**Kick-off memo: driverless pallet stacker**

Our customers are system integrators who build automated warehouses. They want a driverless forklift that they can put into their own systems, to carry pallets between floor, conveyors and low racks without an operator. We expect to make 200 a year.

**Work.** It carries 1400 kg with the load centre 600 mm from the fork heel, and lifts it to 1600 mm. The pallets are 1045 mm long and 1150 mm wide, open-bottomed, on three lengthwise stringers 100 mm wide, with entries at least 100 mm high. It should raise the full load at 100 mm/s or better, and travel at 1.3 m/s empty and 1.0 m/s laden. It works ten hours on a charge.

**Space.** At most 1800 mm long, 950 mm wide and 2300 mm high, forks up or down. Turning radius is at most 1300 mm. Mezzanine floors limit its own mass to 750 kg.

**Site.** Dry indoor concrete, with steps of up to 5 mm at joints and short ramps of 3 %, taken with the load low. Integrators won't lay wires or rails for guidance. People walk in the same aisles, so ISO 3691-4 applies and the truck must watch every direction it can move in. From 1 m/s it should brake to a stop within 300 mm, empty or laden.

**Charging.** The sites have 24 V floor plates, ramped and 20 mm high, with two contact tracks 52 mm apart. The truck must drive onto them and charge unattended.

**Our shop.** We are steel fabricators with our own turning and milling. This volume won't carry press tools or injection moulds, and frames are welded by hand in jigs.

## Design

**Where the load stands**

The first question is what keeps 1400 kg from tipping the truck. A counterbalanced truck has the load about 700 mm ahead of its front axle. Even with its own centre of gravity 500 mm behind that axle, it needs 1400 × 700 / 500 = 1960 kg just to balance, and I have 750. So the truck needs legs under the load. Legs outside the pallet make it 1150 mm plus two legs wide, over 1300 mm against a limit of 950. The pallets are open underneath, so the legs can go in with the forks, each nested under one.

That fixes the front end. The forks are 180 wide, centred 195 mm either side of the middle, which leaves 55 mm to the centre stringer. Their tops go down to 90 mm for the 100 mm entry. In that height I need a fork, a leg and a wheel, so each fork is an inverted U over a solid bar of 88.9 × 60.3 mm.

The load wheels' pivot is at x = 700, with x = 35 at the fork heel. The rated load centre is at 635, so it stays 65 mm inside the wheelbase. The load wheels carry about 14.4 kN, or 7.2 kN a leg. At the mast, 735 mm back, that gives 7200 × 735 / 53 900 = 98 MPa in S355.

Each leg has two 74 mm polyurethane rollers in a rocking bogie. It lets the rollers differ by 17 mm in height, so a 5 mm joint doesn't put a leg's whole load on one roller. Each bears 3.6 kN of its 5.9 kN rating.

**Driving and steering**

The load rollers can't swivel, so the truck has to turn about their line. Two fixed, differentially driven wheels under the body would have a second axis and scrub in every turn. One steered drive wheel has no such conflict. Turned to 90° of its ±95°, it swings the body about the bogies, and the bumper's corner sweeps 1180 mm.

The wheel is 230 × 75 mm. Laden, the truck weighs 2080 kg. With 2 % rolling resistance on a 3 % ramp it needs 2080 × 9.81 × 0.05 × 0.115 = 117 N m. A 1.5 kW motor through 24:1 gives 109 continuously and 320 at peak, enough for short ramps, and 125 rpm, which is 1.5 m/s. The spring-applied brake gives 11 × 24 / 0.95 = 278 N m at the wheel, against 70 to hold the ramp.

Turning the wheel on the spot takes about 0.7 × 3900 × 0.075 / 4 = 51 N m. A 200 W servo motor through 200:1 gives 115 N m at 90°/s. The whole unit hangs in a crossed roller bearing under a 19 mm plate. That plate is bolted and dowelled to the frame, because a weld would warp the bearing's seat. Three 3 mm shims lie under each side, and one a side comes out for each 3 mm of tyre wear.

Two castors steady the body. Fixed rigidly, they would lift the drive wheel off its grip on an uneven floor. So each slides on a die spring of 134 N/mm, preloaded by 7.5 mm to 1.0 kN and reaching 2.0 kN at the stop. I estimate that 2.9 kN stays on the drive wheel of the empty truck.

**Lifting within the height**

A single cylinder of 1510 mm stroke would stand over 3 m tall when raised. A ram that pushes two pulleys, with chains over them, moves half as far: 755 mm. Fully up, its top is near 1.9 m. The ram has to push 2 × 1510 × 9.81 plus its own weight, 29.8 kN, which is 14.7 MPa in a 50.8 mm bore. Each chain carries 7.4 kN of its 49. At 57.5 mm/s the ram takes 7 L/min, within a 2.2 kW pump motor, and the forks rise at 115 mm/s.

The ram is the slender piece, and cylinders are built with 3.5 against buckling, here 104 kN. One of 41.3 mm, taken as clamped at the bridge that steadies the barrel, with a free head 1002 mm above, would buckle at 73 kN, 2.5 times its load. So the ram is 45 mm thick, and a second bridge and strap hold the barrel 100 mm higher, for 73 × (45 / 41.3)⁴ × (1002 / 902)² = 127 kN, 4.3 times the load. The straps aren't a perfect clamp, so this needs a proof test.

Load and carriage put 9.6 kN m on the mast, half on each channel. The guide rollers are 330 mm apart and so press with 14.5 kN. Mast profile of 114.3 × 50.8 × 12.7 mm bears the moment at 67 MPa.

The fork heel is the hardest corner. Bent plate alone would fold, so two 19 mm ribs under each fork turn up the heel in one piece, at least 66 mm deep. Shared equally, the moment gives 149 MPa. The corner concentrates it, so I give it a 25 mm radius and keep the butt welds over 40 mm away. My estimate there is still 265 MPa. Forks need 3 to yield, here 3 × 265 = 795 MPa. S355 would give about 1.3, so the ribs are of S890QL, whose 890 MPa give 3.4, and are welded with preheat.

**Finding the way and seeing people**

A navigation lidar at 2030 mm looks over the raised carriage, though not over a raised load, and maps racks and walls, so nothing goes into the floor. Safety scanners hang in the two front corners, with their beams 137 mm over the floor. A third stands between the legs and looks out over them at 94 mm. With the forks at 260 it sees under the pallet, so that is the travel height. Flat scanners in the fork tips watch the way into a pallet.

**Making 200 a year**

Without press tools, nearly everything is laser-cut plate and sheet, bent or rolled, with sawn bar for the legs and sawn profile for the mast. Legs, mast, forks and carriage are S355, but for the forks' stronger ribs; deck, walls and light brackets are S235. Pins, gears and most cylinder parts are turned or milled, and the gears then hobbed. Console and sensor hood are vacuum-formed ABS, which needs only a simple form and draft. The two post covers are sawn from one aluminium extrusion. I buy motors, gearbox, bearings, wheels, power pack, battery and sensors.

**Leads, hose and service**

The steered motor's leads rise along the steering axis into a free loop of 1.1 m, so full lock twists them under 90° a metre. The carriage's two leads hang in an energy chain of 75 mm radius. One hose runs through the cross wall to the cylinder, where a burst valve sits in the port.

The frame is welded and coated first. Then come load wheels and castors, power electrics, the drive unit, built on its plate at the bench, the power pack and the cylinder. The carriage slides in from above, so the crossbar that closes the mast is bolted on afterwards. Console, battery and cover follow. Four screws free the cover, and the battery then slides out to the front once its plug and two clamps are off.

**Check against the brief**

Load tests of forks and cylinder, the heel's fatigue sum, the run at 5 mm steps, the stop's response time, a rated fork-tip scanner, the limit for the posts' swing, the tilt test and the integrators' answers on laden stop, floor plate, duty, conveyors and racks hold up the release.

- 1400 kg at 600 mm: met by calculation, to be tested. The fork heel has 3.4 in hand to yield, and the ram 4.3 against buckling. The heel's fatigue life at 265 MPa is still to be worked out.
- Lift to 1600 mm: met. Laden lifting speed: 115 mm/s by calculation, to be tested.
- Pallet entry: met, 90 mm lowered.
- Conveyors and low racks: not shown. The legs run 760 mm in under them, 78 mm high; do the integrators' leave that room?
- Length 1638 of 1800, width 864 of 950, height 2060 of 2300 mm: met. Turning radius 1180 of 1300 mm: met. Mass 680 of 750 kg: met by calculation, to be weighed.
- Speed: met, 1.5 m/s empty against 1.3; I limit it to 1.2 laden against 1.0.
- 3 % ramp: met on peak torque. 5 mm steps: missed laden from a standstill. A square edge under both legs takes 2 × 3600 × 18.6 / 32 = 4.2 kN, but the drive wheel gives 320 / 0.115 = 2.8 kN. The controller must back off and take a run, still to be written and tested.
- Stopping in 300 mm from 1 m/s: braking alone met empty by calculation, 222 mm at 0.23 g. Scanner and drives have 78 ms left to respond, still to be added up. Missed laden: 392 mm at 0.13 g with the body leading, 566 mm at 0.09 g forks first, because braking then unloads the drive wheel. The scanners' fields are set longer to suit. Forks first, 300 mm takes 0.17 g, but the load rollers leave no room for brakes: will the integrators accept the longer stop, or a laden speed of 0.6 m/s, for 0.6² × 566 = 204 mm?
- Ten hours: to be tested. 24 V × 180 Ah allows 430 W on average, and rolling laden at 1 m/s alone takes 408. I must ask for the duty.
- Floor plate: open until the integrators give its width. It must stay outside the castor's track and the leg, whose underside is only 18 mm up. The contacts hang at 12 mm and are pushed in by 8 of their 12.
- Guidance without wires or rails: met in layout, to be proved on site.
- ISO 3691-4: to be tested. The fork-tip scanners carry no safety rating, so a rated type must be found. Small wedges at bumper and posts stay unseen. The bumper stops the truck there by touch, so it runs on along the foot of each post. It stands 15 mm outside the post, and a leg in the wedge meets it first. The swing must be slow enough for it; how slow, a test must show, and no limit is set yet.

Nested legs cost track width: 390 mm. I estimate that the empty truck leans at 0.12 g in turns, so the controller keeps it under 0.08. With the load high the margin is thin too, so away from travel height it creeps at 0.3 m/s. That margin must be proved on a tilting platform; closer castor stops would raise it, but leave less travel for steps.

design.py (build123d, millimetres) builds the pieces and their assembly, and ends with product, the parts list, where each made piece names the folder of its shop programs. Its other words: bodies: what moves as one, the first standing still; joins: how the copies of a body hold; joints: a tree, each at 0 in the pose drawn; stops: copies that meet at the end of a range; couples: gears, screws, belts and cables; rolls: how it runs on the floor; springs: their two ends; cables: drawn only; order: each copy with the way it comes from, and how far; show: about six seconds of the product at work; along: threaded on before the wire is fixed; carries: the load of its use; yearly: how many are made in a year; spec: the ratings, loads, sizes and flows of such a product; drives: what moves each axis; tools: tool points with their payload; unit: two parts of one bought reducer or screw. Part 1 of 5:

FILE: design.py
"""Driverless pallet stacker: 1400 kg at 600 mm, forks to 1600 mm, one steered drive wheel.

x points to the fork tips, z up."""
import math
from functools import cache

from build123d import *


# ---- Stock: inch gauges of sheet and plate
T2, T3, T5, T6, T8, T10, T13, T16, T19 = 1.52, 3.04, 4.76, 6.35, 7.94, 9.53, 12.7, 15.88, 19.05
BEND_R, HEAVY_R = 4, 6  # inside radius on 3 and 5 mm sheet
EDGE_BREAK = 0.3  # on the cut edges that a hand meets
CLEAR = {3: 3.4, 4: 4.5, 5: 5.5, 6: 6.6, 8: 9, 10: 11, 12: 13.5, 16: 17}  # ISO 273 clearance holes
DOWEL = {6: 5.98, 8: 7.98}  # reamed tight for m6 pins
GLAND_D = 16  # cable glands M16 x 1.5
SIDES = (-1, 1)

# ---- Mast
HEIGHT = 2060
MAST_REAR, MAST_IN = -35, 245
CHANNEL_W, CHANNEL_H, CHANNEL_T = 114.3, 50.8, 12.7
MAST_FRONT, MAST_X = MAST_REAR - CHANNEL_W, MAST_REAR - CHANNEL_W / 2
WEB_OUT = MAST_IN + CHANNEL_H
WEB_IN = WEB_OUT - CHANNEL_T
POST_OUT, POST_TOP = 417, 1855
POST_WALL, POST_LIP, POST_MOUTH, POST_PLAY, POST_RELIEF = 3.5, 7, 56, 1.5, 7
MAST_FOOT_W, MAST_FOOT_H, MAST_FOOT_LOW = 63.5, 44.45, 25
MAST_LOW = MAST_FOOT_LOW + MAST_FOOT_H
POST_SCREWS = [(x, z) for x in (-36, 36) for z in (250, 1000, 1750)]
POST_HOLE = (340, 1040, 30)  # y, z and diameter of the way for the head cables
LIMIT_X, LIMIT_Z, LIMIT_PROUD = 16, (140, 1965), 1.5  # end switches in the web, set 2.3 from the guide rollers' faces

# ---- Crossbar and sensor head
CROSSBAR_TOP, CROSSBAR_LOW, CROSSBAR_BELLY = 2018, 1845, 1890
CROSSBAR_FRONT, CROSSBAR_REAR, CROSSBAR_HALF, CROSSBAR_BEVEL, CROSSBAR_CHEEK = -262, -31, 421, 107, 205
MAST_TOP = CROSSBAR_TOP - T8
LIFTING_EYE = (MAST_X, WEB_OUT + 28)  # M16 for an eyebolt DIN 580 over each channel, 700 kg each
TIE_SCREWS = [(MAST_X + x, LIFTING_EYE[1]) for x in (-30, 30)]
BEACON_AT, BEACON_D, BEACON_H = (-200, 160), 50, 12  # under the belly
HOOD_FRONT, HOOD_REAR, HOOD_HALF, HOOD_LOW, HOOD_BEVEL, HOOD_R = -298, -130, 184, 1918, 46, 20
HOOD_WALL, HOOD_FLANGE, DRAFT = 2.2, 1909, 3  # draft of the formed covers
HOOD_SCREWS = [(y, 1919) for y in (-165, 165)]
HEAD_FOOT_SCREWS = [(HOOD_REAR - 21, y) for y in (-120, 120)]
LIDAR_X, LIDAR_SHELF, SHELF_KNEE, SHELF_NOSE = -205, 1964, -242, 35
HOOD_LEAN = 7  # of its front and flanks, so that the panes mirror the lidar's pulse past its receiver
BEAM_UP, OPTICS_H, VIEW_H, VIEW_R = 66, 18, 23, 6.5  # the lidar's beam over its base, its optics, and the openings that it looks through
BEAM_Z, FRONT_VIEW, FLANK_VIEW, FLANK_VIEW_X, REAR_VIEW = LIDAR_SHELF + BEAM_UP, 310, 122, -201, 344
PANE_T, PANE_LAP = 2, 2.5
SHELF_SCREWS = [(y, 1943) for y in (-45, 45)]
CAMERA_TILT, CAMERA_DOWN, CAMERA_W, CAMERA_H = 30, 16.5, 26, 25
CAMERA_HOLES, LENSES, LENS_WAY = [(y, 11) for y in (-25, 25)], [(0, y) for y in (-28, 0, 28)], 24
HEAD_WAY = (-200, 1990, 25)  # x, z and diameter of the cables' way through hood and cheek

# ---- Chassis
GROUND, DECK_TOP, FOOT_HALF = 30, 115, 420
DECK_LOW = DECK_TOP - T13
SKIRT_FRONT, SKIRT_HALF, SKIRT_R, SKIRT_END = -443, 408, 188, -188
NOTCH_IN, NOTCH_ANGLE, NOTCH_TOP = 110, 17, 66
BUMPER_T, BUMPER_LOW, BUMPER_TOP, BUMPER_Z = 12, 70, 113, 86
BUMPER_FRONT_Y, BUMPER_SIDE_X, BUMPER_LEAD_Y = (-200, 0, 200), -220, -115
SHOE_TOP, SHOE_IN = 405, 277
LEG_Y, LEG_W, LEG_H, LEG_LOW = 195, 88.9, 60.325, 18
LEG_TOP, LEG_IN, LEG_OUT, LEG_START = LEG_LOW + LEG_H, LEG_Y - LEG_W / 2, LEG_Y + LEG_W / 2, MAST_FRONT - T16
CHEEK_START, CHEEK_TOP, CHEEK_NOSE = 500, 71, 30
SEAT_W, SEAT_H = 88.9, 50.8
SEAT_X, SEAT_END, SEAT_LOW = MAST_FRONT + SEAT_W / 2, MAST_FRONT + SEAT_W, LEG_TOP - SEAT_H

# ---- Body
BODY_FRONT, BODY_HALF, BODY_R, BODY_TOP = -422, 377, 147, 1100
COVER_LOW, COVER_END, COVER_CORNER, COVER_GAP = 157, -248, 20, 2.5
COVER_PLAY, RIB_PLAY, COVER_PAD = 2.5, 5, 24  # the cover's room round the welded frame, and its ribs'
CORNER_X, CORNER_Y = BODY_FRONT + BODY_R, BODY_HALF - BODY_R
FRAME_INSET = T2 + COVER_PLAY
SIDE_IN, WALL_X = BODY_HALF - FRAME_INSET - T8, MAST_FRONT - T8
RIB_W, COVER_SCREWS = 14, [(-261, z) for z in (200, 1050)]
PLINTH_TOP, SCAN_IN, SCAN_END = 172, 170, -215  # the corner scanners' openings, from the deck up to the cover
KEY_WAY_W, KEY_WAY_LOW = 24, 146  # notch in the plinth for the wheel screws' key
SHELF_TOP, SHELF_FRONT = 800, -372
DUCT, SHELF_DUCT, BEARER_DUCT = (-300, -205, 290, 352), -172, (-290, -185, 295, 352)  # x and y limits of the cable slots; the shelf's is longer
STRIP_X, STRIP_Y, STRIP_L, STRIP_W, STRIP_T, STRIP_HOLES = -263, 200, 190, 30, 5, [(-75, 0), (75, 0)]
GUIDE_Z, GUIDE_BACK, GUIDE_D, GUIDE_SCREWS = 690, -335, 50, [(-356, y) for y in (-18, 18)]
LOOP_TOP, LOOP_X, LOOP_Y, LOOP_LOW, LOOP_CLIP_X = 748, -378, (-115, -266), 440, -330  # the slack loop of the steered motor's leads
GUSSET_Y, GUSSET_L, GUSSET_H = 165, 200, 150
TRAY_SCREWS = [(-182, 262), (-182, 342)]

# ---- Console
CONSOLE_TOP, CONSOLE_BROW, CONSOLE_BACK, CONSOLE_SLOPE, CONSOLE_R = 1325, -252, -152, 50, 11
CONSOLE_WALL, CONSOLE_SEAM = 3, 0.5
POD_HALF, POD_FRONT, POD_RISE, POD_R = 165, -402, 15, 7
SCREEN_W, SCREEN_H, SCREEN_DOWN = 226, 156, 100
WINDOW_W, WINDOW_H, WINDOW_R = 216, 146, 5
DISPLAY_STUDS = [(x, y) for x in (-116, 116) for y in (-81, 81)]
STOP_Y, STOP_DOWN, STOP_HOLE, LEGEND_T = 289, 62, 22.5, 1.5  # 22 mm push button hole, IEC 60947-5-1
RESET_X, RESET_UP = -200, 100  # on the far flank
SOUNDER_AT = (120, 160)  # in the rear wall
CONSOLE_SCREW_Y, CONSOLE_SCREW_UP = (-210, -150, 150, 210), 35

# ---- Drive unit
DRIVE_X, WHEEL_D, WHEEL_W, WHEEL_WELL, WHEEL_PULL = -290, 230, 75, 252, 44
WHEEL_PCD, LAY_Y, SPUR_RATIO, BEVEL_RATIO = 80, 66, 24 / 7, 7
SLEW_Z, SLEW_H, SLEW_BORE, SLEW_OD, SLEW_PITCH, SLEW_PCI, SLEW_PCO = 287, 25, 90, 210, 147.5, 112, 187
SLEW_SINK, SLEW_SEAT, SLEW_RECESS, SLEW_HOLE, SLEW_BOLTS = 8.6, 3, SLEW_OD + 0.2, 158, 12
PLATE_LOW = SLEW_Z + SLEW_H - SLEW_SEAT
PLATE_TOP = PLATE_LOW + T19
MODULE, RING_TEETH, PINION_TEETH, BACKLASH = 2, 110, 22, 0.1
RING_HUB, RING_NECK, RING_FACE, RING_RECESS, RING_BORE, RING_SPIGOT = 136, 26, 20, 14, 40, 8
MOTOR_SPIGOT, MOTOR_PCD, MOTOR_FLANGE, MOTOR_L = 130, 165, 12, 190
MOTOR_Z = SLEW_Z + SLEW_H + RING_NECK + RING_FACE
MOTOR_GLANDS = [(-81, y, 190) for y in (-16, 0, 16)]
BRAKE_L, BRAKE_PCD, ENCODER_H, ENCODER_PCD = 48.4, 112, 22, 58
ARMATURE, RELEASE_PARK = (9, 16.2), (-388, 100)  # the brake's armature, from and to; where its release screws are kept
STEER_RANGE, STEER_STOP_R, STEER_STOP_ANGLE, PLANET_RATIO = 95, 92, 75, 40
PINION_Y = -MODULE * (RING_TEETH + PINION_TEETH) / 2
PINION_Z, PINION_FACE, PINION_HUB, PINION_L, PINION_BORE, PINION_KEY = MOTOR_Z - RING_FACE - 1, 22, 32, 32, 14, 5
MOUNT_W, MOUNT_BACK, MOUNT_NOSE, MOUNT_H, MOUNT_ROOF, MOUNT_POCKET, MOUNT_TOE = 98, -47, 33, 47, 12, 31, 13
MOUNT_SCREWS, MOUNT_PINS = [(x, y) for x in (-39, 39) for y in (-37, 3)], [(-39, -17), (39, -17)]
GEARMOTOR_PILOT, GEARMOTOR_PCD, GEARMOTOR_L = 50, 70, 195
GEARMOTOR_SOCKETS = [(-14, 0), (14, 0)]
ANGLE_LEGS, ANGLE_H, ANGLE_HOLES = 33, 45, [(-34, 0), (34, 0)]  # the steering angle's encoder, across the ring gear from the pinion
PLATE_PLAN, PLATE_SCREWS, PLATE_PIN = (-402, -165, -182, 162), [(-378, 146), (-200, 146)], (-350, 146)
SHIMS, SHIM_PLAN, BEARER_IN = 3, (-395, -180, 128, 166), 128
BEARER_TOP = PLATE_LOW - SHIMS * T3

# ---- Passive wheels
CASTOR_X, CASTOR_Y, CASTOR_D, CASTOR_W = -355, 195, 75, 100
CASTOR_TRAIL, CASTOR_RACE, CASTOR_TOP, CASTOR_STEM = 20, 72, 95, 25
CASTOR_TRAVEL = DECK_LOW - CASTOR_TOP
STRUT_D, STRUT_BORE, STRUT_LOW, STRUT_TOP, STRUT_BUSH = 48, 34, 103, 206, 20  # the castor's guide
STRUT_FLANGE, STRUT_FLANGE_T, STRUT_PCD = 75, 8, 62
PLUNGER_D, PLUNGER_L, PLUNGER_HEAD, PLUNGER_HEAD_H = 30, STRUT_TOP - CASTOR_TOP, 42, 10
SPRING_D, SPRING_BORE, SPRING_L, SPRING_PILOT, SPRING_Z = 31, 16, 43.5, 6, STRUT_TOP + PLUNGER_HEAD_H  # as fitted
CAP_D, CAP_T, CAP_SEAT, CAP_SEAT_D, CAP_Z = 34, 7, 4, 12.5, SPRING_Z + SPRING_L
BOGIE_X, BOGIE_ARM, BOGIE_HALF, BOGIE_IN, PIVOT_D, LEG_END = 700, 58, 22, 35.75, 20, 595
ROCK_ARM, ROCK_HOLE, ROCK_SCREW = 30, 19, 10  # a screw in each cheek stands in a wide hole of the bogie plate
BOGIE_ROCK = round(2 * math.degrees(math.asin((ROCK_HOLE - ROCK_SCREW) / 4 / ROCK_ARM)), 1)
ROLLER_D, ROLLER_CORE, ROLLER_W, ROLLER_SEAT = 74, 58, 70, 20.5
SPIGOT_D, SPIGOT_L, BUSH_D, BUSH_L = 20, 2.5, 23, 10
AXLE_D, ROLLER_BEARING_W = SPIGOT_D - 0.03, 14  # 20 f7, for bearings 6204
SHIM_RING_BORE, SHIM_RING_D, SHIM_RING_T = SPIGOT_D + 0.06, 28, 1  # DIN 988; it passes a roller's side thrust from the inner ring to the bogie plate
PIVOT_GROOVE = LEG_W / 2 + T13 + 0.8

# ---- Carriage and forks, at their lowest place
RAISED, FORK_LOW, FORK_HIGH, TRAVEL_HEIGHT = 75, 90, 1600, 260
HEEL, FORK_L, FORK_W, FORK_H = 35, 1150, 180, 55
FORK_R, FORK_NOSE, NOSE_L, NOSE_H, NOSE_TAPER, NOSE_DROP, NOSE_GAP = 12, 120, 114, 35, 17, 5, 1
NOSE_X = HEEL + FORK_L - FORK_NOSE
TIP_FLOOR, TIP_FLOOR_X, TIP_X, TIP_HOLES = 50, (1090, 1178), 1136, [(0, -25), (0, 25)]
STIFFENER_X, STIFFENER_H, RIB_LOW = (300, 850), 34, 20
CARRIAGE_X, CARRIAGE_HALF, CARRIAGE_TOP, CARRIAGE_BACK = HEEL - T13, LEG_Y + FORK_W / 2, 488, -31
RIB_OUT = FORK_W / 2 - T6 - FORK_R
RIB_Y = [side * LEG_Y + end * (RIB_OUT - T19 / 2) for side in SIDES for end in SIDES]
KNEE_R, KNEE_L, KNEE_SLOT = 25, 55, T19 + 1  # a rib's knee comes through the fork's top and the carriage plate
KNEE_X, KNEE_Z = HEEL + KNEE_L, FORK_LOW + KNEE_L
HORN_GAP = 5  # under the top tie when the piston ends the stroke
GUIDE_ROLLER_D, GUIDE_ROLLER_H, GUIDE_STUB, GUIDE_STUB_L, GUIDE_ROLLER_Z = 88.4, 44, 45, 13, (120, 450)
GUIDE_CAP_Z, GUIDE_CAP_TOP, GUIDE_CAP_HOLES = 37, 40.5, [(-20.5, 0), (20.5, 0)]
BRACKET_OUT = WEB_IN - GUIDE_ROLLER_H - 0.3  # the side rollers are set in the welded mast, for 0.3 a side at its narrowest
BRACKET_IN, BRACKET_LOW, BRACKET_FRONT = BRACKET_OUT - T19, 84, MAST_X - 35
ANCHOR_BAR_Z, TAB_Z, HEEL_EYE, JUNCTION_AT, DOWN_STOP_X = 155, 305, (-95, 128), (103, 254), (-26, 4)
TRACK_Y, TRACK_R, TRACK_H, TRACK_FIXED, TRACK_MOVING, TRACK_BEND = 178, 75, 15, 997, 272, 200  # the energy chain, its two ends and the middle of its bend
TRACK_END_L, TRACK_LEAD, TRACK_HOLES, TRACK_OFF = 44, 10, [(0, -10), (0, 10)], (CARRIAGE_X - MAST_FRONT) / 2 - TRACK_R

# ---- Lift cylinder and chains, at their lowest place
RAM_X, RAM_D, BARREL_D, BARREL_WALL, STROKE = -82, 45, 63.5, 6.35, (FORK_HIGH - FORK_LOW) / 2
BORE, BAND_T, BAND_W = BARREL_D - 2 * BARREL_WALL, 1.55, 9.7
FOOT_H, FOOT_SPIGOT, FOOT_BEVEL, PORT_Z, PORT_FLAT = 60, 8, BARREL_WALL - 1, 42, 29
LEAD_IN, LEAD_IN_L = 0.5, 2  # the cones that seals are pushed over, in the barrel and on the ram
FOOT_FLAT, FOOT_FLAT_H = SEAT_END - RAM_X, 46  # flush with the seat's edge, for the rear scanner
PISTON_Z, PISTON_D, PISTON_H, PISTON_STUD, PILOT_D, PILOT_L = 150, BORE - 0.6, 52, 34, 22, 10
PISTON_GROOVES = [(BORE - 10, 20, 28), (BORE - 2 * BAND_T, 4, 14)]  # seal and guide band: diameter, from, to
GLAND_Z, GLAND_H, GLAND_FLANGE, GLAND_THREAD, HEAD_D = PISTON_Z + PISTON_H + STROKE, 64, 10, 60, 75
GLAND_GROOVES = [(RAM_D + 2 * BAND_T, 43, 53), (RAM_D + 8, 57, 62)]  # guide band and wiper
GLAND_BORE, GLAND_MOUTH = RAM_D + 0.8, RAM_D + 5.5  # the mouth is open for the wiper's lip
COLLAR_H, COLLAR_SOCKET, COLLAR_THREAD, COLLAR_RELIEF, COLLAR_THROAT = 50, 10, 25, 7, BORE + 0.6
YOKE_Z = GLAND_Z + GLAND_H
COLLAR_Z = YOKE_Z - GLAND_FLANGE - COLLAR_H
BARREL_L, BREATHER_Z = COLLAR_Z + COLLAR_SOCKET - LEG_TOP - FOOT_H, COLLAR_H - COLLAR_THREAD - COLLAR_RELIEF / 2
YOKE_W, YOKE_D, YOKE_H, YOKE_SOCKET, YOKE_AXIS = 74, 57.15, 73, 20, 45
RAM_L = YOKE_Z + YOKE_SOCKET - PISTON_Z - PISTON_H
SHAFT_D, SPACER_L, PULLEY_W, PULLEY_RIM, PULLEY_D, PULLEY_TRACK = 30, 10, 36, 80, 104, 24
CHAIN_Y, CHAIN_PITCH, CHAIN_PITCHES, CHAIN_H = YOKE_W / 2 + SPACER_L + PULLEY_W / 2, 15.875, 73, 15
CHAIN_R = (PULLEY_RIM + CHAIN_H) / 2
SHAFT_CLIP = CHAIN_Y + PULLEY_W / 2
GUARD_RISE, GUARD_HOLES = YOKE_AXIS + PULLEY_D / 2 + 6 - YOKE_H, [(-18, 0), (18, 0)]
ANCHOR_D, ANCHOR_SHANK, ANCHOR_PIN, ANCHOR_CROSS = 25, 92, 24, 84
ANCHOR_HEAD = ANCHOR_PIN + CHAIN_H / 2  # the lugs end 0.8 short of the next link
ANCHOR_LUG, ANCHOR_SLOT, ANCHOR_FLOOR, ANCHOR_BORE, CHAIN_PLATE = 2.3, 5.2, ANCHOR_PIN - 10, 6, 2.44  # for the inner link of LH1034, ISO 4347
BRIDGE_Z, BRIDGE_BACK, BRIDGE_HALF, BRIDGE_BORE = 800, RAM_X - 22, 90, BARREL_D + 0.8
STRAP_SCREWS = [(y, T19 / 2) for y in (-51, 51)]
UPPER_BRIDGE_Z, UPPER_BRIDGE_HALF, UPPER_BRIDGE_EAR = BRIDGE_Z + 100, 47, 10  # it stands between the chains, which pass behind its ears
CHAIN_FALLS = CHAIN_PITCHES * CHAIN_PITCH - math.pi * CHAIN_R
ANCHOR_SET = YOKE_Z + YOKE_AXIS - (CHAIN_FALLS + BRIDGE_Z + ANCHOR_BAR_Z) / 2 - T19 - ANCHOR_PIN  # each shoulder over its plate with new chains; 57 a chain can be taken up

# ---- Power pack, battery and electrics
PACK_Y, PACK_Z, TANK_W, TANK_H, MANIFOLD_H, PUMP_MOTOR_L = 250, 338, 170, 212, 65, 160
PACK_BACK, PACK_SCREW_Y = WALL_X - T16, (-41, 41)
PACK_X = PACK_BACK - 87
PACK_PORT_Z = TANK_H + MANIFOLD_H / 2
PACK_AT, PACK_HOLES = (PACK_Y, PACK_Z + PACK_PORT_Z), [(y, z) for y in (-72, 72) for z in (-22, 22)]
GROMMET_D = 30
HOSE_HOLE = (115, PACK_Z + PACK_PORT_Z, GROMMET_D)
CARRIAGE_WAY, LOW_WAY = (225, 745, GROMMET_D), (-205, 255, GROMMET_D)
WALL_WAYS = [HOSE_HOLE, POST_HOLE, CARRIAGE_WAY, LOW_WAY]
BATTERY_D, BATTERY_W, BATTERY_H, BATTERY_LOW, PLUG_AT = 205, 560, 275, SHELF_TOP + STRIP_T, (-190, 90)
RECESS_LOW, RECESS_H = 125, 60  # in the battery's front edges
CLAMP_W, CLAMP_SET, CLAMP_SCREW_Y, PAD_T, PAD_SQUEEZE = 56, 2, 303, 3, 0.6  # a clamp's slots let it be set 2 up or down, for the welded shelf's height
CLAMP_Z = BATTERY_LOW + RECESS_LOW + CLAMP_W / 2
CLAMP_LIP = WALL_X - BATTERY_D + T3 - PAD_T + PAD_SQUEEZE
HEAT_PLATE = (-358, 82, 622, 786)
HEAT_SCREWS = [(y, z) for y in (-347, -110, 71) for z in (634, 774)]
TRACTION_AT, TRACTION_HOLES = (-230, 704), [(x, y) for x in (-82, 82) for y in (-62, 62)]
PUMP_DRIVE_AT, PUMP_DRIVE_HOLES = (-20, 704), [(x, y) for x in (-67, 67) for y in (-47, 47)]
STEER_DRIVE_AT, STEER_DRIVE_HOLES = (-265, 385), [(-72, 0), (72, 0)]
CONTACTOR_AT, CONTACTOR_HOLES = (-235, 480), [(-42, 0), (42, 0)]
FUSE_AT, FUSE_HOLES = (-325, 545), [(0, -52), (0, 52)]
ISOLATOR_AT, ISOLATOR_HOLES, ISOLATOR_WAY, KNOB_NECK = (-201, 680), [(0, -33), (0, 33)], 25, 8  # x and z on the far side plate
INLET_AT, INLET_HOLES, INLET_WAY = (-201, 756), [(-18, -18), (18, 18)], 32  # the socket for a hand charger, over the isolator
DRAW_WIRE_AT, DRAW_WIRE_HOLES, DRAW_WIRE_OUT = (-170, 190), [(-42, 0), (42, 0)], 50
CHARGE_AT, CHARGE_HOLES = (-222, -330), [(x, y) for x in (-32, 32) for y in (-20, 20)]  # outside all the wheels' tracks
CHARGE_H, CHARGE_STROKE, CHARGE_PADS = 70, 12, [(0, -26), (0, 26)]
DECK_WAY, LEAD_CLIP = (-400, BUMPER_LEAD_Y), (-75, -93.5)
SCANNER_AT, SCANNER_TURN, SCANNER_Z, SCANNER_WELL, SCANNER_HOLES = (-335, 301), 130, 204, 68, [(-28, 0), (28, 0)]
SCANNER_FEET, SCANNER_BACK = [(-66, -13), (-66, 13)], -46
REAR_SCANNER_X, REAR_SHELF, REAR_SHELF_SCREWS = -19, (-100, HEEL - 4, -75, 75), [(-80, y) for y in (-50, 50)]
LIDAR_HOLES = [(-22, -22), (-22, 22), (22, -22), (22, 22)]
JUNCTION_HOLES = [(0, -46), (0, 46)]
TRAY_TOP = BODY_TOP + T5
CONTROLLER_AT, CONTROLLER_HOLES = (-240, 0), [(x, y) for x in (-45, 45) for y in (-108, 108)]
CONVERTER_AT, CONVERTER_HOLES = (-348, -110), [(0, -60), (0, 60)]
RAIL_AT, RAIL_L, RAIL_HOLES = (-252, -200), 150, [(0, -67), (0, 67)]  # top-hat rail 35 x 7.5, EN 60715
BOARD_AT, BOARD_W, BOARD_L, BOARD_T, BOARD_R, STANDOFF = (-252, 200), 100, 130, 1.6, 3, 10
MICRO_FIT_H = 9.9  # upright Micro-Fit 3.0 header
BOARD_HOLES = [(x, y) for x in (-45, 45) for y in (-60, 60)]
BOARD_PLUGS = {**{name: (40, 48 - 13 * k) for k, name in enumerate(("return", "valve", "contactor", "enable", "left beacon", "right beacon", "sounder"))}, "supply": (40, -50),
               **{name: (-40, 44 - 22 * k) for k, name in enumerate(("top switch", "low switch", "pressure", "carriage", "bus"))}}

# ---- The load
PALLET_FROM, PALLET_L, PALLET_W, PALLET_DECK, PALLET_FOOT, PALLET_STRINGER = 165, 1045, 1150, 47, 110, 100
LOAD_FROM, LOAD_L, LOAD_W, LOAD_H, LOAD_LAYERS = 212, 930, 1010, 940, 10

# ---- Standard parts: head diameter, head height, key
CAP_HEADS = {3: (5.5, 3, 2.5), 4: (7, 4, 3), 5: (8.5, 5, 4), 6: (10, 6, 5), 8: (13, 8, 6), 10: (16, 10, 8), 12: (18, 12, 10)}
BUTTON_HEADS = {4: (7.6, 2.2, 2.5), 5: (9.5, 2.75, 3)}
SUNK_KEYS, SUNK_HEAD = {4: 2.5, 5: 3, 8: 5, 10: 6, 12: 8}, 2.24
CIRCLIPS = {20: (19, 1.2, 1.3), 30: (28.6, 1.5, 1.6)}  # DIN 471: groove diameter, ring thickness, groove width
P_CLIPS = {6: (11.5, 17.5, 4, 275), 25: (21, 27, 9.05, 303)}  # by bundle: from its axis to the screw and to the legs' end, straight rubber, rubber's arc
P_CLIP_W, P_CLIP_T, P_CLIP_LINER, P_CLIP_BEND, P_CLIP_HOLE, P_CLIP_WIDE = 12, 0.8, 1.5, 1.5, 5.3, 14.4  # band's width and thickness, rubber, bend radius, hole, width over the rubber

CUT, KEEP = Mode.SUBTRACT, Mode.INTERSECT
UPRIGHT = (Align.CENTER, Align.CENTER, Align.MIN)
X, Y, Z = Vector(1, 0, 0), Vector(0, 1, 0), Vector(0, 0, 1)


# ================================================================ features that many pieces share
def sin(degrees):
    return math.sin(math.radians(degrees))


def cos(degrees):
    return math.cos(math.radians(degrees))


def tan(degrees):
    return math.tan(math.radians(degrees))


def ring(diameter, count, start=0, centre=(0, 0)):
    """The points of a bolt circle."""
    return [(centre[0] + diameter / 2 * cos(a), centre[1] + diameter / 2 * sin(a)) for a in (start + 360 * k / count for k in range(count))]


def moved(points, by, turn=0):
    return [(by[0] + x * cos(turn) - y * sin(turn), by[1] + x * sin(turn) + y * cos(turn)) for x, y in points]


def both(points):
    """The points and their mirror images across y = 0."""
    return [(x, side * y) for side in SIDES for x, y in points]


def panel(x0, x1, y0, y1, r=0, mode=Mode.ADD):
    """A rectangle between limits, in the open sketch."""
    with Locations(((x0 + x1) / 2, (y0 + y1) / 2)):
        if r:
            RectangleRounded(abs(x1 - x0), abs(y1 - y0), r, mode=mode)
        else:
            Rectangle(abs(x1 - x0), abs(y1 - y0), mode=mode)


def holes(d, points):
    with Locations(*points):
        Circle(d / 2, mode=CUT)


def block(x0, x1, y0, y1, z0, z1, r=0, mode=Mode.ADD):
    """A block between limits in the open part; r rounds its upright edges."""
    with BuildSketch(Plane.XY.offset(z0)) as plan:
        panel(x0, x1, y0, y1, r)
    extrude(plan.sketch, amount=z1 - z0, mode=mode)


def rounds(d, z0, z1, points=((0, 0),), mode=Mode.ADD, on=Plane.XY):
    """Bosses or bores between two heights over a plane, in the open part."""
    with Locations(*[on.location * Pos(x, y, min(z0, z1)) for x, y in points]):
        Cylinder(d / 2, abs(z1 - z0), align=UPRIGHT, mode=mode)


def countersinks(d, z, points, on=Plane.XY):
    """Through holes for ISO 10642 screws whose heads lie at z."""
    with Locations(*[on.location * Pos(x, y, z) for x, y in points]):
        CounterSinkHole(CLEAR[d] / 2, SUNK_HEAD * d / 2, counter_sink_angle=90)


def sockets(z, points, d=12, h=10, on=Plane.XY):
    """Keyed round sockets that stand on a face."""
    rounds(d, z, z + h, points, on=on)
    rounds(d - 2.5, z + h - 3, z + h, points, CUT, on)
    rounds(2, z + h - 3, z + h - 1, [(x + d / 2 - 1.4, y) for x, y in points], on=on)


def half_section(*points):
    """The half section of a turned piece, as (diameter, z)."""
    with BuildSketch(Plane.XZ) as section:
        Polygon(*[(d / 2, z) for d, z in points], align=None)
    return section.sketch


def outer_grooves(d, grooves):
    """Cuts grooves, each as (diameter, from, to), into a turned piece."""
    for floor, z0, z1 in grooves:
        revolve(half_section((floor, z0), (d, z0), (d, z1), (floor, z1)), Axis.Z, mode=CUT)


def rims(builder, *places):
    """The circular edges about z at each (diameter, z)."""
    circles = builder.edges().filter_by(GeomType.CIRCLE)
    return [e for e in circles if any(abs(2 * e.radius - d) < 1e-3 and (e.arc_center - Z * z).length < 1e-3 for d, z in places)]


def bent_section(plane, t, r, *path):
    """The section of bent sheet, from the corners of its middle line."""
    with BuildSketch(plane) as section:
        with BuildLine():
            FilletPolyline(*path, radius=r + t / 2)
        trace(line_width=t)
    return section.sketch


def smooth(edge, faces):
    """Whether the two faces at an edge run into each other without a crease."""
    first, second = (f.normal_at(edge @ 0.5) for f in faces if edge in f.edges())
    return first.dot(second) > 0.999


def break_edges(builder, t, size, round_holes=False):
    """Chamfers the outline and the windows of a piece of thickness t, on both faces; a size of 0 leaves it as cut."""
    if size:
        chamfer([e for e in builder.edges() if abs(e.length - t) > 1e-3 and (round_holes or not e.is_closed) and not smooth(e, builder.faces())], size)


def nose(front, half, r, back):
    """A plan with two round corners at the front."""
    with BuildSketch() as plan:
        panel(front, back + r, -half, half)
        fillet(plan.vertices().group_by(Axis.X)[0], r)
        panel(back, back + r, -half, half, mode=CUT)
    return plan.sketch


def body_plan(inset, back):
    return nose(BODY_FRONT + inset, BODY_HALF - inset, BODY_R - inset, back)


def skirt_plan(inset, back=SKIRT_END):
    return nose(SKIRT_FRONT + inset, SKIRT_HALF - inset, SKIRT_R - inset, back)


def corner_window(centre, y_in, angle, z0, z1):
    """Cuts both round corners of a rolled band square to the sheet, from y_in on the flat to an angle round the corner."""
    far = 400
    with BuildSketch(Plane.XY.offset(z0)) as window:
        for side in SIDES:
            x, y = centre
            Polygon((x, side * y_in), (x - far, side * y_in), (x - far, side * y), (x - far * cos(angle), side * (y + far * sin(angle))), (x, side * y), align=None)
    extrude(window.sketch, amount=z1 - z0, mode=CUT)


def teeth(count):
    """Involute spur teeth, 20 degrees, the first on +x."""
    pitch = MODULE * count / 2
    base, tip, root = pitch * cos(20), pitch + MODULE, pitch - 1.25 * MODULE
    foot = max(base, root + 0.4 * MODULE)

    def half_angle(r):
        roll = math.acos(base / r)
        return math.degrees((math.pi * MODULE / 2 - BACKLASH) / (2 * pitch) + tan(20) - math.radians(20) - math.tan(roll) + roll)

    flank = [(root, half_angle(foot) + math.degrees(0.25 * MODULE / root)), *[(r, half_angle(r)) for r in (foot, pitch, tip)]]
    up, down, following = ([(r * cos(turn + way * a), r * sin(turn + way * a)) for r, a in flank] for turn, way in ((0, -1), (0, 1), (360 / count, -1)))
    with BuildLine() as tooth:
        ThreePointArc(*up[1:])
        Line(up[3], down[3])
        ThreePointArc(*down[:0:-1])
        Polyline(down[1], down[0], following[0], following[1])
    return Face(Wire([Rot(0, 0, 360 * k / count) * edge for k in range(count) for edge in tooth.edges()]))


def seat(point, way, across=None):
    """A place whose z axis points along way."""
    return Plane(origin=point, z_dir=way, x_dir=across).location


def on_wall(at, x=WALL_X):
    """A place on the front of the cross wall, y up."""
    return seat((x, *at), -X, -Y)


def wall_holes(at, points):
    return [(at[0] - x, at[1] + y) for x, y in points]


PORT = Plane(origin=(0, 0, PORT_Z), z_dir=Y)
UNDER = Plane(origin=(0, 0, 0), x_dir=X, z_dir=-Z)
CHANNEL_WEB = Plane(origin=(0, 0, -MAST_LOW), x_dir=-X, z_dir=Y)
CONSOLE_FACE = Plane(origin=(CONSOLE_BROW, 0, CONSOLE_TOP), x_dir=-Y, z_dir=(-sin(CONSOLE_SLOPE), 0, cos(CONSOLE_SLOPE)))
DISPLAY_FACE = Plane(CONSOLE_FACE.location * Pos(0, -SCREEN_DOWN, POD_RISE))
WINDOW_X = [DISPLAY_FACE.from_local_coords((0, y)).X for y in (-WINDOW_H / 2, WINDOW_H / 2 + CONSOLE_WALL * tan(CONSOLE_SLOPE))]  # routed upright
CONSOLE_REAR = Plane(origin=(CONSOLE_BACK, 0, BODY_TOP), x_dir=Y, z_dir=(cos(DRAFT), 0, sin(DRAFT)))
RESET_FACE = Plane(Plane(origin=(RESET_X, BODY_HALF, BODY_TOP), x_dir=-X, z_dir=(0, cos(DRAFT), sin(DRAFT))).location * Pos(0, RESET_UP))
SOUNDER_FACE = Plane(CONSOLE_REAR.location * Pos(*SOUNDER_AT))
HOOD_FACE = Plane(origin=(HOOD_FRONT, 0, (HOOD_LOW + HEIGHT) / 2), x_dir=-Y, z_dir=(-cos(HOOD_LEAN), 0, sin(HOOD_LEAN)))
HOOD_FLANKS = [Plane(origin=(HOOD_REAR, side * HOOD_HALF, HEIGHT), z_dir=(-tan(DRAFT), side * cos(HOOD_LEAN), -sin(HOOD_LEAN))) for side in SIDES]
CAMERA_BACK = Plane(Pos(SHELF_KNEE, 0, LIDAR_SHELF) * Rot(0, 180 + CAMERA_TILT, 0) * Pos(CAMERA_W / 2, 0, CAMERA_DOWN))  # z along the camera's view
CAMERA_SEAT = Plane(CAMERA_BACK.location * Plane.YZ.offset(-CAMERA_W / 2).location)
NOSE_SIDE = Plane(origin=(0, RIB_OUT, 0), x_dir=(cos(NOSE_TAPER), -sin(NOSE_TAPER), 0), z_dir=(-sin(NOSE_TAPER), -cos(NOSE_TAPER), 0))  # x along a bend of the fork tip, y up
NOSE_FLANGE = [(0, -FORK_R), (NOSE_GAP, T6 - FORK_H), (NOSE_L / cos(NOSE_TAPER), T6 - NOSE_H), (NOSE_L / cos(NOSE_TAPER), -FORK_R)]
CONSOLE_SCREWS = [(y, CONSOLE_SCREW_UP) for y in CONSOLE_SCREW_Y]
STOP_BUTTONS = [(side * STOP_Y, -STOP_DOWN) for side in SIDES]
CASTOR_SCREWS = [point for side in SIDES for point in ring(STRUT_PCD, 4, 0, (CASTOR_X, side * CASTOR_Y))]
GEARBOX_SCREWS, RELEASE_HOLES = ring(SLEW_PCI, SLEW_BOLTS, 180 / SLEW_BOLTS), ring(BRAKE_PCD, 2, 90)
STEER_STOPS = both([(DRIVE_X + STEER_STOP_R * cos(STEER_STOP_ANGLE), STEER_STOP_R * sin(STEER_STOP_ANGLE))])
CLAMP_SCREWS = [(side * CLAMP_SCREW_Y, CLAMP_Z + z) for side in SIDES for z in (-16, 16)]
STRIP_SCREWS = [point for side in SIDES for point in moved(STRIP_HOLES, (STRIP_X, side * STRIP_Y))]
LOOP_CLIP = (LOOP_CLIP_X, LOOP_Y[1] + P_CLIPS[25][0])


# ================================================================ covers
def make_front_cover(edge_break=EDGE_BREAK):
    """Blue steel shell, rolled round both corners. It touches the frame only by four pads on the side plates, and comes off by their screws"""
    with BuildPart() as cover:
        with BuildSketch(Plane.XY.offset(COVER_LOW)):
            add(body_plan(0, COVER_END))
            add(body_plan(T2, COVER_END), mode=CUT)
        extrude(amount=BODY_TOP - COVER_GAP - COVER_LOW)
        fillet(cover.edges().filter_by(Axis.Y).group_by(Axis.X)[-1], COVER_CORNER)
        break_edges(cover, T2, edge_break)
        rounds(CLEAR[6], -BODY_HALF, BODY_HALF, COVER_SCREWS, CUT, Plane.XZ)
    return cover.part


def make_cover_rib():
    """Stiffens the cover: the lower one passes clear over the drive bearers, the upper one under the tray"""
    with BuildPart() as rib:
        with BuildSketch():
            add(body_plan(T2, CORNER_X - RIB_PLAY))
            add(body_plan(T2 + RIB_W, CORNER_X), mode=CUT)
        extrude(amount=T5)
    return rib.part


def make_cover_pad():
    """Glued inside the cover at each screw; the cover's springy ends take up what the frame's width strays"""
    with BuildPart() as pad:
        with BuildSketch():
            Circle(COVER_PAD / 2)
            holes(CLEAR[6], [(0, 0)])
        extrude(amount=PAD_T)
    return pad.part


def console_form(wall, below=0):
    """The console's outside, or with a wall the tool that it is formed over."""
    with BuildPart() as form:
        for front, half, corner, rise, edge in ((BODY_FRONT, BODY_HALF, BODY_R, 0, CONSOLE_R), (POD_FRONT, POD_HALF, 2 * POD_R, POD_RISE, POD_R)):
            inset = wall - below * tan(DRAFT)
            with BuildPart():
                with BuildSketch(Plane.XY.offset(BODY_TOP - below)) as plan:
                    panel(front + inset, CONSOLE_BACK - inset, inset - half, half - inset)
                extrude(amount=CONSOLE_TOP + rise - wall - BODY_TOP + below, taper=DRAFT)
                corners = (edges() - edges().filter_by(Plane.XY)).group_by(Axis.X)
                fillet(corners[0], corner - wall)
                split(bisect_by=CONSOLE_FACE.offset(rise - wall), keep=Keep.BOTTOM)
                rim = edges().filter_by(Plane.XY).group_by(Axis.Z)[0]
                fillet([e for e in edges() - rim if not smooth(e, faces())], edge - wall)
    return form.part


def make_console():
    """Vacuum-formed ABS top with the raised pod for the display."""
    with BuildPart() as console:
        add(console_form(0))
        add(console_form(CONSOLE_WALL, below=5), mode=CUT)
        split(bisect_by=Plane.XY.offset(BODY_TOP + CONSOLE_SEAM))
        block(*WINDOW_X, -WINDOW_W / 2, WINDOW_W / 2, BODY_TOP, CONSOLE_TOP, WINDOW_R, CUT)
        rounds(CLEAR[4], -5, 1, DISPLAY_STUDS, CUT, DISPLAY_FACE)
        rounds(STOP_HOLE, -5, 1, STOP_BUTTONS, CUT, CONSOLE_FACE)
        for face in (RESET_FACE, SOUNDER_FACE):
            rounds(STOP_HOLE, -5, 1, mode=CUT, on=face)
        rounds(CLEAR[4], -5, 1, CONSOLE_SCREWS, CUT, CONSOLE_REAR)
    return console.part


def make_skirt(edge_break=EDGE_BREAK):
    """Rolled band round the deck, notched in front of the castors."""
    with BuildPart() as skirt:
        with BuildSketch(Plane.XY.offset(GROUND)):
            add(skirt_plan(0))
            add(skirt_plan(T5), mode=CUT)
        extrude(amount=DECK_TOP - GROUND)
        corner_window((SKIRT_FRONT + SKIRT_R, SKIRT_HALF - SKIRT_R), NOTCH_IN, NOTCH_ANGLE, GROUND, NOTCH_TOP)
        break_edges(skirt, T5, edge_break)
        rounds(CLEAR[5], SKIRT_FRONT, SKIRT_FRONT + T5, [(y, BUMPER_Z) for y in BUMPER_FRONT_Y], CUT, Plane.YZ)
        rounds(10, SKIRT_FRONT, SKIRT_FRONT + T5, [(BUMPER_LEAD_Y, BUMPER_Z)], CUT, Plane.YZ)
        rounds(CLEAR[5], -SKIRT_HALF, SKIRT_HALF, [(BUMPER_SIDE_X, BUMPER_Z)], CUT, Plane.XZ)
    return skirt.part


def make_plinth(edge_break=EDGE_BREAK):
    """Black band under the cover. Its corners are open 5 above and below the scanners' windows, which are wiped from outside."""
    with BuildPart() as plinth:
        with BuildSketch(Plane.XY.offset(DECK_TOP)):
            add(body_plan(FRAME_INSET, CORNER_X))
            add(body_plan(FRAME_INSET + T5, CORNER_X), mode=CUT)
        extrude(amount=PLINTH_TOP - DECK_TOP)
        corner_window((CORNER_X, CORNER_Y), SCAN_IN, 90, DECK_TOP, COVER_LOW)
        block(BODY_FRONT, CORNER_X, -KEY_WAY_W / 2, KEY_WAY_W / 2, KEY_WAY_LOW, PLINTH_TOP, mode=CUT)
        break_edges(plinth, T5, edge_break)
    return plinth.part


def post_section():
    """The post cover's extruded section; y runs out from the channel's back. Its inner corners are bevelled to clear the mast's 6 mm welds."""
    half, depth, mouth = CHANNEL_W / 2 - POST_PLAY, POST_OUT - WEB_OUT, POST_MOUTH / 2
    inner = half - POST_WALL
    outside = [(mouth, POST_LIP), (mouth, 0), (half - POST_RELIEF, 0), (half, POST_RELIEF), (half, depth)]
    inside = [(inner - 2, POST_LIP), (inner, POST_LIP + 2), (inner, depth - POST_WALL)]
    with BuildSketch() as section:
        Polygon(*outside, *[(-x, y) for x, y in outside[::-1] + inside], *inside[::-1], align=None)
        fillet(section.vertices().group_by(Axis.Y)[-1], POST_WALL + 1)
        fillet([v for v in section.vertices() if abs(abs(v.X) - inner) < 1e-6 and v.Y > depth / 2], 1)
    return section.sketch


def post_cover(way_side):
    with BuildPart() as cover:
        extrude(post_section(), amount=POST_TOP - DECK_TOP)
        rounds(5, -POST_LIP, 0, [(x, z - DECK_TOP) for x, z in POST_SCREWS], CUT, Plane.XZ)
        y, z, d = POST_HOLE
        if way_side:
            rounds(d, 0, way_side * CHANNEL_W, [(y - WEB_OUT, z - DECK_TOP)], CUT, Plane.YZ)
    return cover.part


def make_post_cover():
    """Extruded cover on the back of a mast channel."""
    return post_cover(0)


def make_cable_post_cover():
    """The same cover with the way in for the head cables."""
    return post_cover(-1)


# ================================================================ crossbar and sensor head
def crossbar_corners(inset):
    """Half the crossbar's plan, from the front to the rear."""
    front, half, bevel = CROSSBAR_FRONT + inset, CROSSBAR_HALF - inset, CROSSBAR_BEVEL - inset * (1 - tan(22.5))
    return [(front, half - bevel), (front + bevel, half), (CROSSBAR_REAR - inset, half)]


def shield(inset):
    """The sensor hood's outline, seen from the front."""
    knee = HOOD_HALF - (HEIGHT - HOOD_LOW - HOOD_BEVEL) * tan(HOOD_LEAN)
    half = [(knee - HOOD_BEVEL, HOOD_LOW), (knee, HOOD_LOW + HOOD_BEVEL), (HOOD_HALF, HEIGHT)]
    with BuildSketch() as outline:
        Polygon(*[(-y, z) for y, z in half[::-1]], *half, align=None)
        if inset:
            offset(amount=-inset, kind=Kind.INTERSECTION)
    return outline.sketch


def view(length, middle=0):
    """An opening at the height of the lidar's beam."""
    panel(middle - length / 2, middle + length / 2, BEAM_Z - VIEW_H / 2, BEAM_Z + VIEW_H / 2, VIEW_R)


def make_crossbar_band(edge_break=EDGE_BREAK):
    """Wraps both posts; its rear stays open for the roller brackets."""
    half = [*crossbar_corners(T3 / 2), (CROSSBAR_REAR - T3 / 2, MAST_IN)]
    with BuildPart() as band:
        extrude(bent_section(Plane.XY.offset(CROSSBAR_LOW), T3, BEND_R, *[(x, -y) for x, y in half[::-1]], *half), amount=MAST_TOP - CROSSBAR_LOW)
        with BuildSketch(Plane.YZ.offset(CROSSBAR_FRONT)) as notches:
            add(shield((HOOD_REAR - CROSSBAR_FRONT) * tan(DRAFT) - 1.5))
            fillet(notches.vertices(), HOOD_R - 5)
            panel(-CROSSBAR_CHEEK, CROSSBAR_CHEEK, CROSSBAR_LOW, CROSSBAR_BELLY)
        extrude(amount=T3, mode=CUT)
        break_edges(band, T3, edge_break)
    return band.part


def make_top_tie(edge_break=EDGE_BREAK):
    """The crossbar's lid, which ties the two channels together; a crane's eyebolts pass through it into the lugs."""
    half, wide = crossbar_corners(0), HOOD_HALF + 1.5
    narrow = wide - (HEIGHT - CROSSBAR_TOP) * tan(HOOD_LEAN) - (HOOD_REAR - CROSSBAR_FRONT) * tan(DRAFT)
    notch = [(CROSSBAR_FRONT, narrow), (HOOD_REAR - 35, wide), (HOOD_REAR + T5 + 3.5, wide)]
    with BuildPart() as tie:
        with BuildSketch() as plan:
            Polygon(*[(x, -y) for x, y in half[::-1]], *half, align=None)
            fillet(plan.vertices(), BEND_R + T3)
            Polygon(*[(x, -y) for x, y in notch[::-1]], *notch, align=None, mode=CUT)
            holes(CLEAR[16], both([LIFTING_EYE]))
        extrude(amount=T8)
        break_edges(tie, T8, edge_break, round_holes=True)
        countersinks(10, T8, both(TIE_SCREWS))
    return tie.part


def crossbar_cheek():
    inner = crossbar_corners(T3 + 0.3)
    with BuildPart() as cheek:
        mid_y, mid_z = CROSSBAR_CHEEK + T3 / 2, CROSSBAR_LOW + T3 / 2
        extrude(bent_section(Plane.YZ.offset(inner[0][0]), T3, BEND_R, (mid_y, MAST_TOP), (mid_y, mid_z), (CROSSBAR_HALF, mid_z)), amount=CROSSBAR_REAR - inner[0][0])
        floor_end = MAST_FRONT - 3
        with BuildSketch(Plane.XY.offset(CROSSBAR_LOW)):
            Polygon(inner[0], inner[1], (floor_end, inner[1][1]), (floor_end, CROSSBAR_HALF), (inner[0][0], CROSSBAR_HALF), align=None)
            panel(floor_end, CROSSBAR_REAR, CROSSBAR_CHEEK, CROSSBAR_HALF)
        extrude(amount=BEND_R + T3 + 2, mode=CUT)
        x, z, d = HEAD_WAY
        rounds(d, 0, -CROSSBAR_HALF, [(x, z)], CUT, Plane.XZ)
    return cheek.part

def make_left_cheek():
    """Inner wall and floor of one end of the crossbar."""
    return crossbar_cheek()


def make_right_cheek():
    with BuildPart() as cheek:
        add(mirror(crossbar_cheek(), about=Plane.XZ, mode=Mode.PRIVATE))
    return cheek.part


def make_crossbar_belly():
    """Floor and back of the crossbar between the cheeks."""
    x, z = CROSSBAR_REAR - T3 / 2, CROSSBAR_BELLY + T3 / 2
    with BuildPart() as belly:
        extrude(bent_section(Plane.XZ, T3, BEND_R, (CROSSBAR_FRONT + T3, z), (x, z), (x, MAST_TOP)), amount=CROSSBAR_CHEEK, both=True)
        rounds(CLEAR[4], CROSSBAR_BELLY, CROSSBAR_BELLY + T3, HEAD_FOOT_SCREWS, CUT)
        rounds(STOP_HOLE, CROSSBAR_BELLY, CROSSBAR_BELLY + T3, both([BEACON_AT]), CUT)
    return belly.part


def hood_form(wall, beyond=0):
    """The hood's outside, or with a wall the tool that it is formed over."""
    with BuildPart() as form:
        with BuildSketch(Plane.YZ.offset(HOOD_REAR + beyond)):
            add(shield(wall - beyond * tan(DRAFT)))
        extrude(amount=HOOD_FRONT - HOOD_REAR - HOOD_R, taper=DRAFT)
        fillet((form.edges() - form.edges().filter_by(Plane.YZ)).sort_by(Axis.Z)[:4], HOOD_R - wall)
        fillet((form.edges() - form.edges().filter_by(Plane.YZ)).sort_by(Axis.Z)[-2:], 8 - wall)
        split(bisect_by=HOOD_FACE.offset(-wall), keep=Keep.BOTTOM)
        fillet(form.faces().sort_by(Axis.X)[0].edges(), 6 - wall)
    return form.part


def make_sensor_hood():
    """Vacuum-formed ABS. The lidar looks through flat panes of its colour in the front and the flanks, the depth camera out of three holes in its floor"""
    with BuildPart() as hood:
        add(hood_form(0))
        block(HOOD_REAR - HOOD_WALL, HOOD_REAR, -HOOD_HALF, HOOD_HALF, HOOD_FLANGE, HEIGHT)
        add(hood_form(HOOD_WALL, beyond=2), mode=CUT)
        rounds(CLEAR[4], HOOD_REAR - HOOD_WALL, HOOD_REAR, HOOD_SCREWS, CUT, Plane.YZ)
        rounds(HEAD_WAY[2], 0, -HOOD_HALF, [HEAD_WAY[:2]], CUT, Plane.XZ)
        rounds(LENS_WAY, CAMERA_H - 5, CAMERA_H + 25, LENSES, CUT, CAMERA_BACK)
        with BuildSketch(Plane.YZ.offset(HOOD_FRONT)):
            view(FRONT_VIEW)
        extrude(amount=15, mode=CUT)
        with BuildSketch(Plane.XZ):
            view(FLANK_VIEW, FLANK_VIEW_X)
        extrude(amount=HOOD_HALF, both=True, mode=CUT)
    return hood.part


@cache
def pane(opening):
    """Its flat, parallel faces don't bend the beam. The lidar's map leaves out the hood's two corners, 13 degrees each"""
    with BuildPart() as part:
        with BuildSketch():
            RectangleRounded(opening + 2 * PANE_LAP, VIEW_H + 2 * PANE_LAP, VIEW_R)
        extrude(amount=-PANE_T)
    return part.part


def make_head_plate(edge_break=EDGE_BREAK):
    """Stands on the crossbar's belly behind the hood; the lidar sees the racks through its window"""
    x, z = HOOD_REAR + T5 / 2, CROSSBAR_BELLY + T3 + T5 / 2
    with BuildPart() as plate:
        extrude(bent_section(Plane.XZ, T5, HEAVY_R, (x, HEIGHT), (x, z), (HOOD_REAR - 32, z)), amount=HOOD_HALF, both=True)
        fillet(plate.edges().filter_by(Axis.X).group_by(Axis.Z)[-1], 3)
        rounds(4, HOOD_REAR, HOOD_REAR + T5, HOOD_SCREWS + SHELF_SCREWS, CUT, Plane.YZ)
        rounds(4, z - T5, z + T5, HEAD_FOOT_SCREWS, CUT)
        with BuildSketch(Plane.YZ.offset(HOOD_REAR)):
            view(REAR_VIEW)
        extrude(amount=T5, mode=CUT)
        break_edges(plate, T5, edge_break)
    return plate.part


def make_lidar_shelf():
    """Shelf for the lidar; its nose tilts the depth camera, which so sees from the console to 60 degrees ahead"""
    back, z = HOOD_REAR - T3 / 2, LIDAR_SHELF - T3 / 2
    knee = SHELF_KNEE + T3 / 2 * tan(45 - CAMERA_TILT / 2)
    end = (knee - SHELF_NOSE * sin(CAMERA_TILT), z - SHELF_NOSE * cos(CAMERA_TILT))
    with BuildPart() as shelf:
        extrude(bent_section(Plane.XZ, T3, BEND_R, (back, HOOD_LOW + 14), (back, z), (knee, z), end), amount=60, both=True)
        rounds(CLEAR[4], HOOD_REAR - T3, HOOD_REAR, SHELF_SCREWS, CUT, Plane.YZ)
        rounds(CLEAR[4], -T3 - 1, 1, CAMERA_HOLES, CUT, CAMERA_SEAT)
        rounds(CLEAR[3], z - T3, z + T3, moved(LIDAR_HOLES, (LIDAR_X, 0)), CUT)
    return shelf.part


# ================================================================ welded frame
def make_leg():
    """Support leg, nested under a fork"""
    with BuildPart() as leg:
        with BuildSketch(Plane.YZ):
            Rectangle(LEG_W, LEG_H)
        extrude(amount=LEG_END - LEG_START)
        chamfer(leg.edges().filter_by(Plane.YZ), EDGE_BREAK)
    return leg.part


def make_leg_cheek():
    """Two on each leg carry the bogie's pin and its stop screws"""
    back, top, r = CHEEK_START - BOGIE_X, CHEEK_TOP - ROLLER_D / 2, ROLLER_D / 2 - LEG_LOW
    with BuildPart() as cheek:
        with BuildSketch() as outline:
            Polygon((back, -r), (CHEEK_NOSE, -r), (CHEEK_NOSE, r), (-60, top), (back, top), align=None)
            fillet(outline.vertices().group_by(Axis.X)[-1], 15)
            holes(PIVOT_D, [(0, 0)])
            holes(ROCK_SCREW, [(-ROCK_ARM, 0)])
        extrude(amount=T13)
        rounds(6, 0, CHEEK_NOSE, [(0, T13 / 2)], CUT, Plane.YZ)
    return cheek.part


def make_front_beam(edge_break=EDGE_BREAK):
    """Base cross plate, notched over the legs"""
    with BuildPart() as beam:
        with BuildSketch():
            panel(T19 - FOOT_HALF, FOOT_HALF - T19, GROUND, DECK_LOW)
            for side in SIDES:
                panel(side * (LEG_IN - 0.2), side * (LEG_OUT + 0.2), GROUND, LEG_TOP, mode=CUT)
        extrude(amount=T16)
        break_edges(beam, T16, edge_break)
    return beam.part


def make_cylinder_seat():
    """Bar that joins the legs and carries the cylinder"""
    half = SEAT_H / 2
    with BuildPart() as bar:
        Box(SEAT_W, 2 * LEG_IN, SEAT_H)
        countersinks(12, half, [(RAM_X - SEAT_X, 0)], UNDER)
        rounds(5, half - 12, half, moved([LEAD_CLIP], (-SEAT_X, 0)), CUT)
        rounds(10, -half, 20 - half, moved(REAR_SHELF_SCREWS, (-SEAT_X, 0)), CUT)
    return bar.part


def make_mast_foot():
    """A channel stands on it; welded all round, it leads the mast's moment into a leg"""
    with BuildPart() as foot:
        with BuildSketch(Plane.YZ):
            Rectangle(MAST_FOOT_W, MAST_FOOT_H)
        extrude(amount=CHANNEL_W)
    return foot.part


def make_mast_shoe(edge_break=EDGE_BREAK):
    """Braces a channel sideways on the base; a fork's heel passes inside it."""
    with BuildPart() as shoe:
        with BuildSketch() as outline:
            panel(SHOE_IN, FOOT_HALF, GROUND, SHOE_TOP)
            fillet(outline.vertices().group_by(Axis.Y)[-1], 10)
        extrude(amount=T19)
        break_edges(shoe, T19, edge_break)
    return shoe.part


def make_foot_plate():
    """Closes the base under a post; a toe jack lifts the truck here."""
    with BuildPart() as plate:
        with BuildSketch():
            panel(SKIRT_END, MAST_REAR, GROUND, DECK_LOW)
            holes(CLEAR[5], [(MAST_X, BUMPER_Z)])
        extrude(amount=T19)
    return plate.part


def make_deck(edge_break=EDGE_BREAK):
    """Floor of the body, with the well that the drive wheel swivels in; beside it the wheel can be pulled off its hub and let down."""
    with BuildPart() as deck:
        with BuildSketch():
            add(skirt_plan(T5))
            panel(SKIRT_END, MAST_REAR, -FOOT_HALF, FOOT_HALF)
            panel(MAST_FRONT, MAST_REAR, -WEB_OUT - 0.3, WEB_OUT + 0.3, mode=CUT)
            holes(WHEEL_WELL, [(DRIVE_X, 0)])
            panel(DRIVE_X - WHEEL_D / 2 - 3, DRIVE_X + WHEEL_D / 2 + 3, -WHEEL_PULL - WHEEL_W / 2 - 3, 0, 5, CUT)
            holes(STRUT_D + 0.3, both([(CASTOR_X, CASTOR_Y)]))
            holes(6, CASTOR_SCREWS)
            holes(SCANNER_WELL, both([SCANNER_AT]))
            holes(6, both(moved(SCANNER_FEET, SCANNER_AT, SCANNER_TURN)))
            holes(9, moved(CHARGE_HOLES, CHARGE_AT))
            holes(GLAND_D, [DECK_WAY])
            with Locations(CHARGE_AT):
                SlotOverall(48, 20, mode=CUT)
        extrude(amount=T13)
        break_edges(deck, T13, edge_break)
    return deck.part


def make_mast_channel():
    """Mast profile, bought straightened and with its track sized to 88.9 +0.5 for these rollers; y runs in from its back."""
    with BuildPart() as channel:
        with BuildSketch():
            panel(-CHANNEL_W / 2, CHANNEL_W / 2, 0, CHANNEL_H)
            panel(CHANNEL_T - CHANNEL_W / 2, CHANNEL_W / 2 - CHANNEL_T, CHANNEL_T, CHANNEL_H, mode=CUT)
        extrude(amount=MAST_TOP - MAST_LOW)
        countersinks(5, CHANNEL_T, POST_SCREWS, CHANNEL_WEB)
        rounds(12, 0, CHANNEL_T, [(LIMIT_X, z) for z in LIMIT_Z], CUT, CHANNEL_WEB)
    return channel.part


def make_tie_lug():
    """On the back of each channel's top, for the crossbar's screws and an eyebolt"""
    with BuildPart() as lug:
        with BuildSketch():
            panel(-48, 48, 0, 48)
            fillet(vertices().group_by(Axis.Y)[-1], 10)
            holes(10, moved(TIE_SCREWS, (-MAST_X, -WEB_OUT)))
            holes(16, moved([LIFTING_EYE], (-MAST_X, -WEB_OUT)))
        extrude(amount=T19)
    return lug.part


def make_cross_wall(edge_break=EDGE_BREAK):
    """Parts the mast from the drive bay and carries the power electrics and the power pack."""
    with BuildPart() as wall:
        with BuildSketch():
            panel(-SIDE_IN, SIDE_IN, DECK_TOP, BODY_TOP)
            for y, z, d in WALL_WAYS:
                holes(d, [(y, z)])
            holes(8, moved(PACK_HOLES, PACK_AT))
            holes(6, HEAT_SCREWS + CLAMP_SCREWS)
            for at, points in ((STEER_DRIVE_AT, STEER_DRIVE_HOLES), (CONTACTOR_AT, CONTACTOR_HOLES), (FUSE_AT, FUSE_HOLES), (DRAW_WIRE_AT, DRAW_WIRE_HOLES), ((TRACK_Y, TRACK_FIXED), TRACK_HOLES)):
                holes(5, wall_holes(at, points))
        extrude(amount=T8)
        break_edges(wall, T8, edge_break)
    return wall.part


def make_side_plate(edge_break=EDGE_BREAK):
    """The black strip between the cover and a post; the plinth's opening runs on into it."""
    with BuildPart() as plate:
        with BuildSketch():
            panel(CORNER_X, MAST_FRONT, DECK_TOP, BODY_TOP)
            panel(CORNER_X - 10, SCAN_END, DECK_LOW, COVER_LOW, 3, CUT)
            holes(5, COVER_SCREWS)
        extrude(amount=T8)
        break_edges(plate, T8, edge_break)
    return plate.part


def make_isolator_side_plate(edge_break=EDGE_BREAK):
    """The far side plate, with the holes for the isolator and the charging socket"""
    with BuildPart() as plate:
        add(make_side_plate(edge_break))
        rounds(ISOLATOR_WAY, 0, T8, [ISOLATOR_AT], CUT)
        rounds(INLET_WAY, 0, T8, [INLET_AT], CUT)
        rounds(5, 0, T8, moved(ISOLATOR_HOLES, ISOLATOR_AT) + moved(INLET_HOLES, INLET_AT), CUT)
    return plate.part


def ducts(x1=DUCT[1]):
    x0, _, y0, y1 = DUCT
    for side in SIDES:
        panel(x0, x1, side * y0, side * y1, 10, CUT)
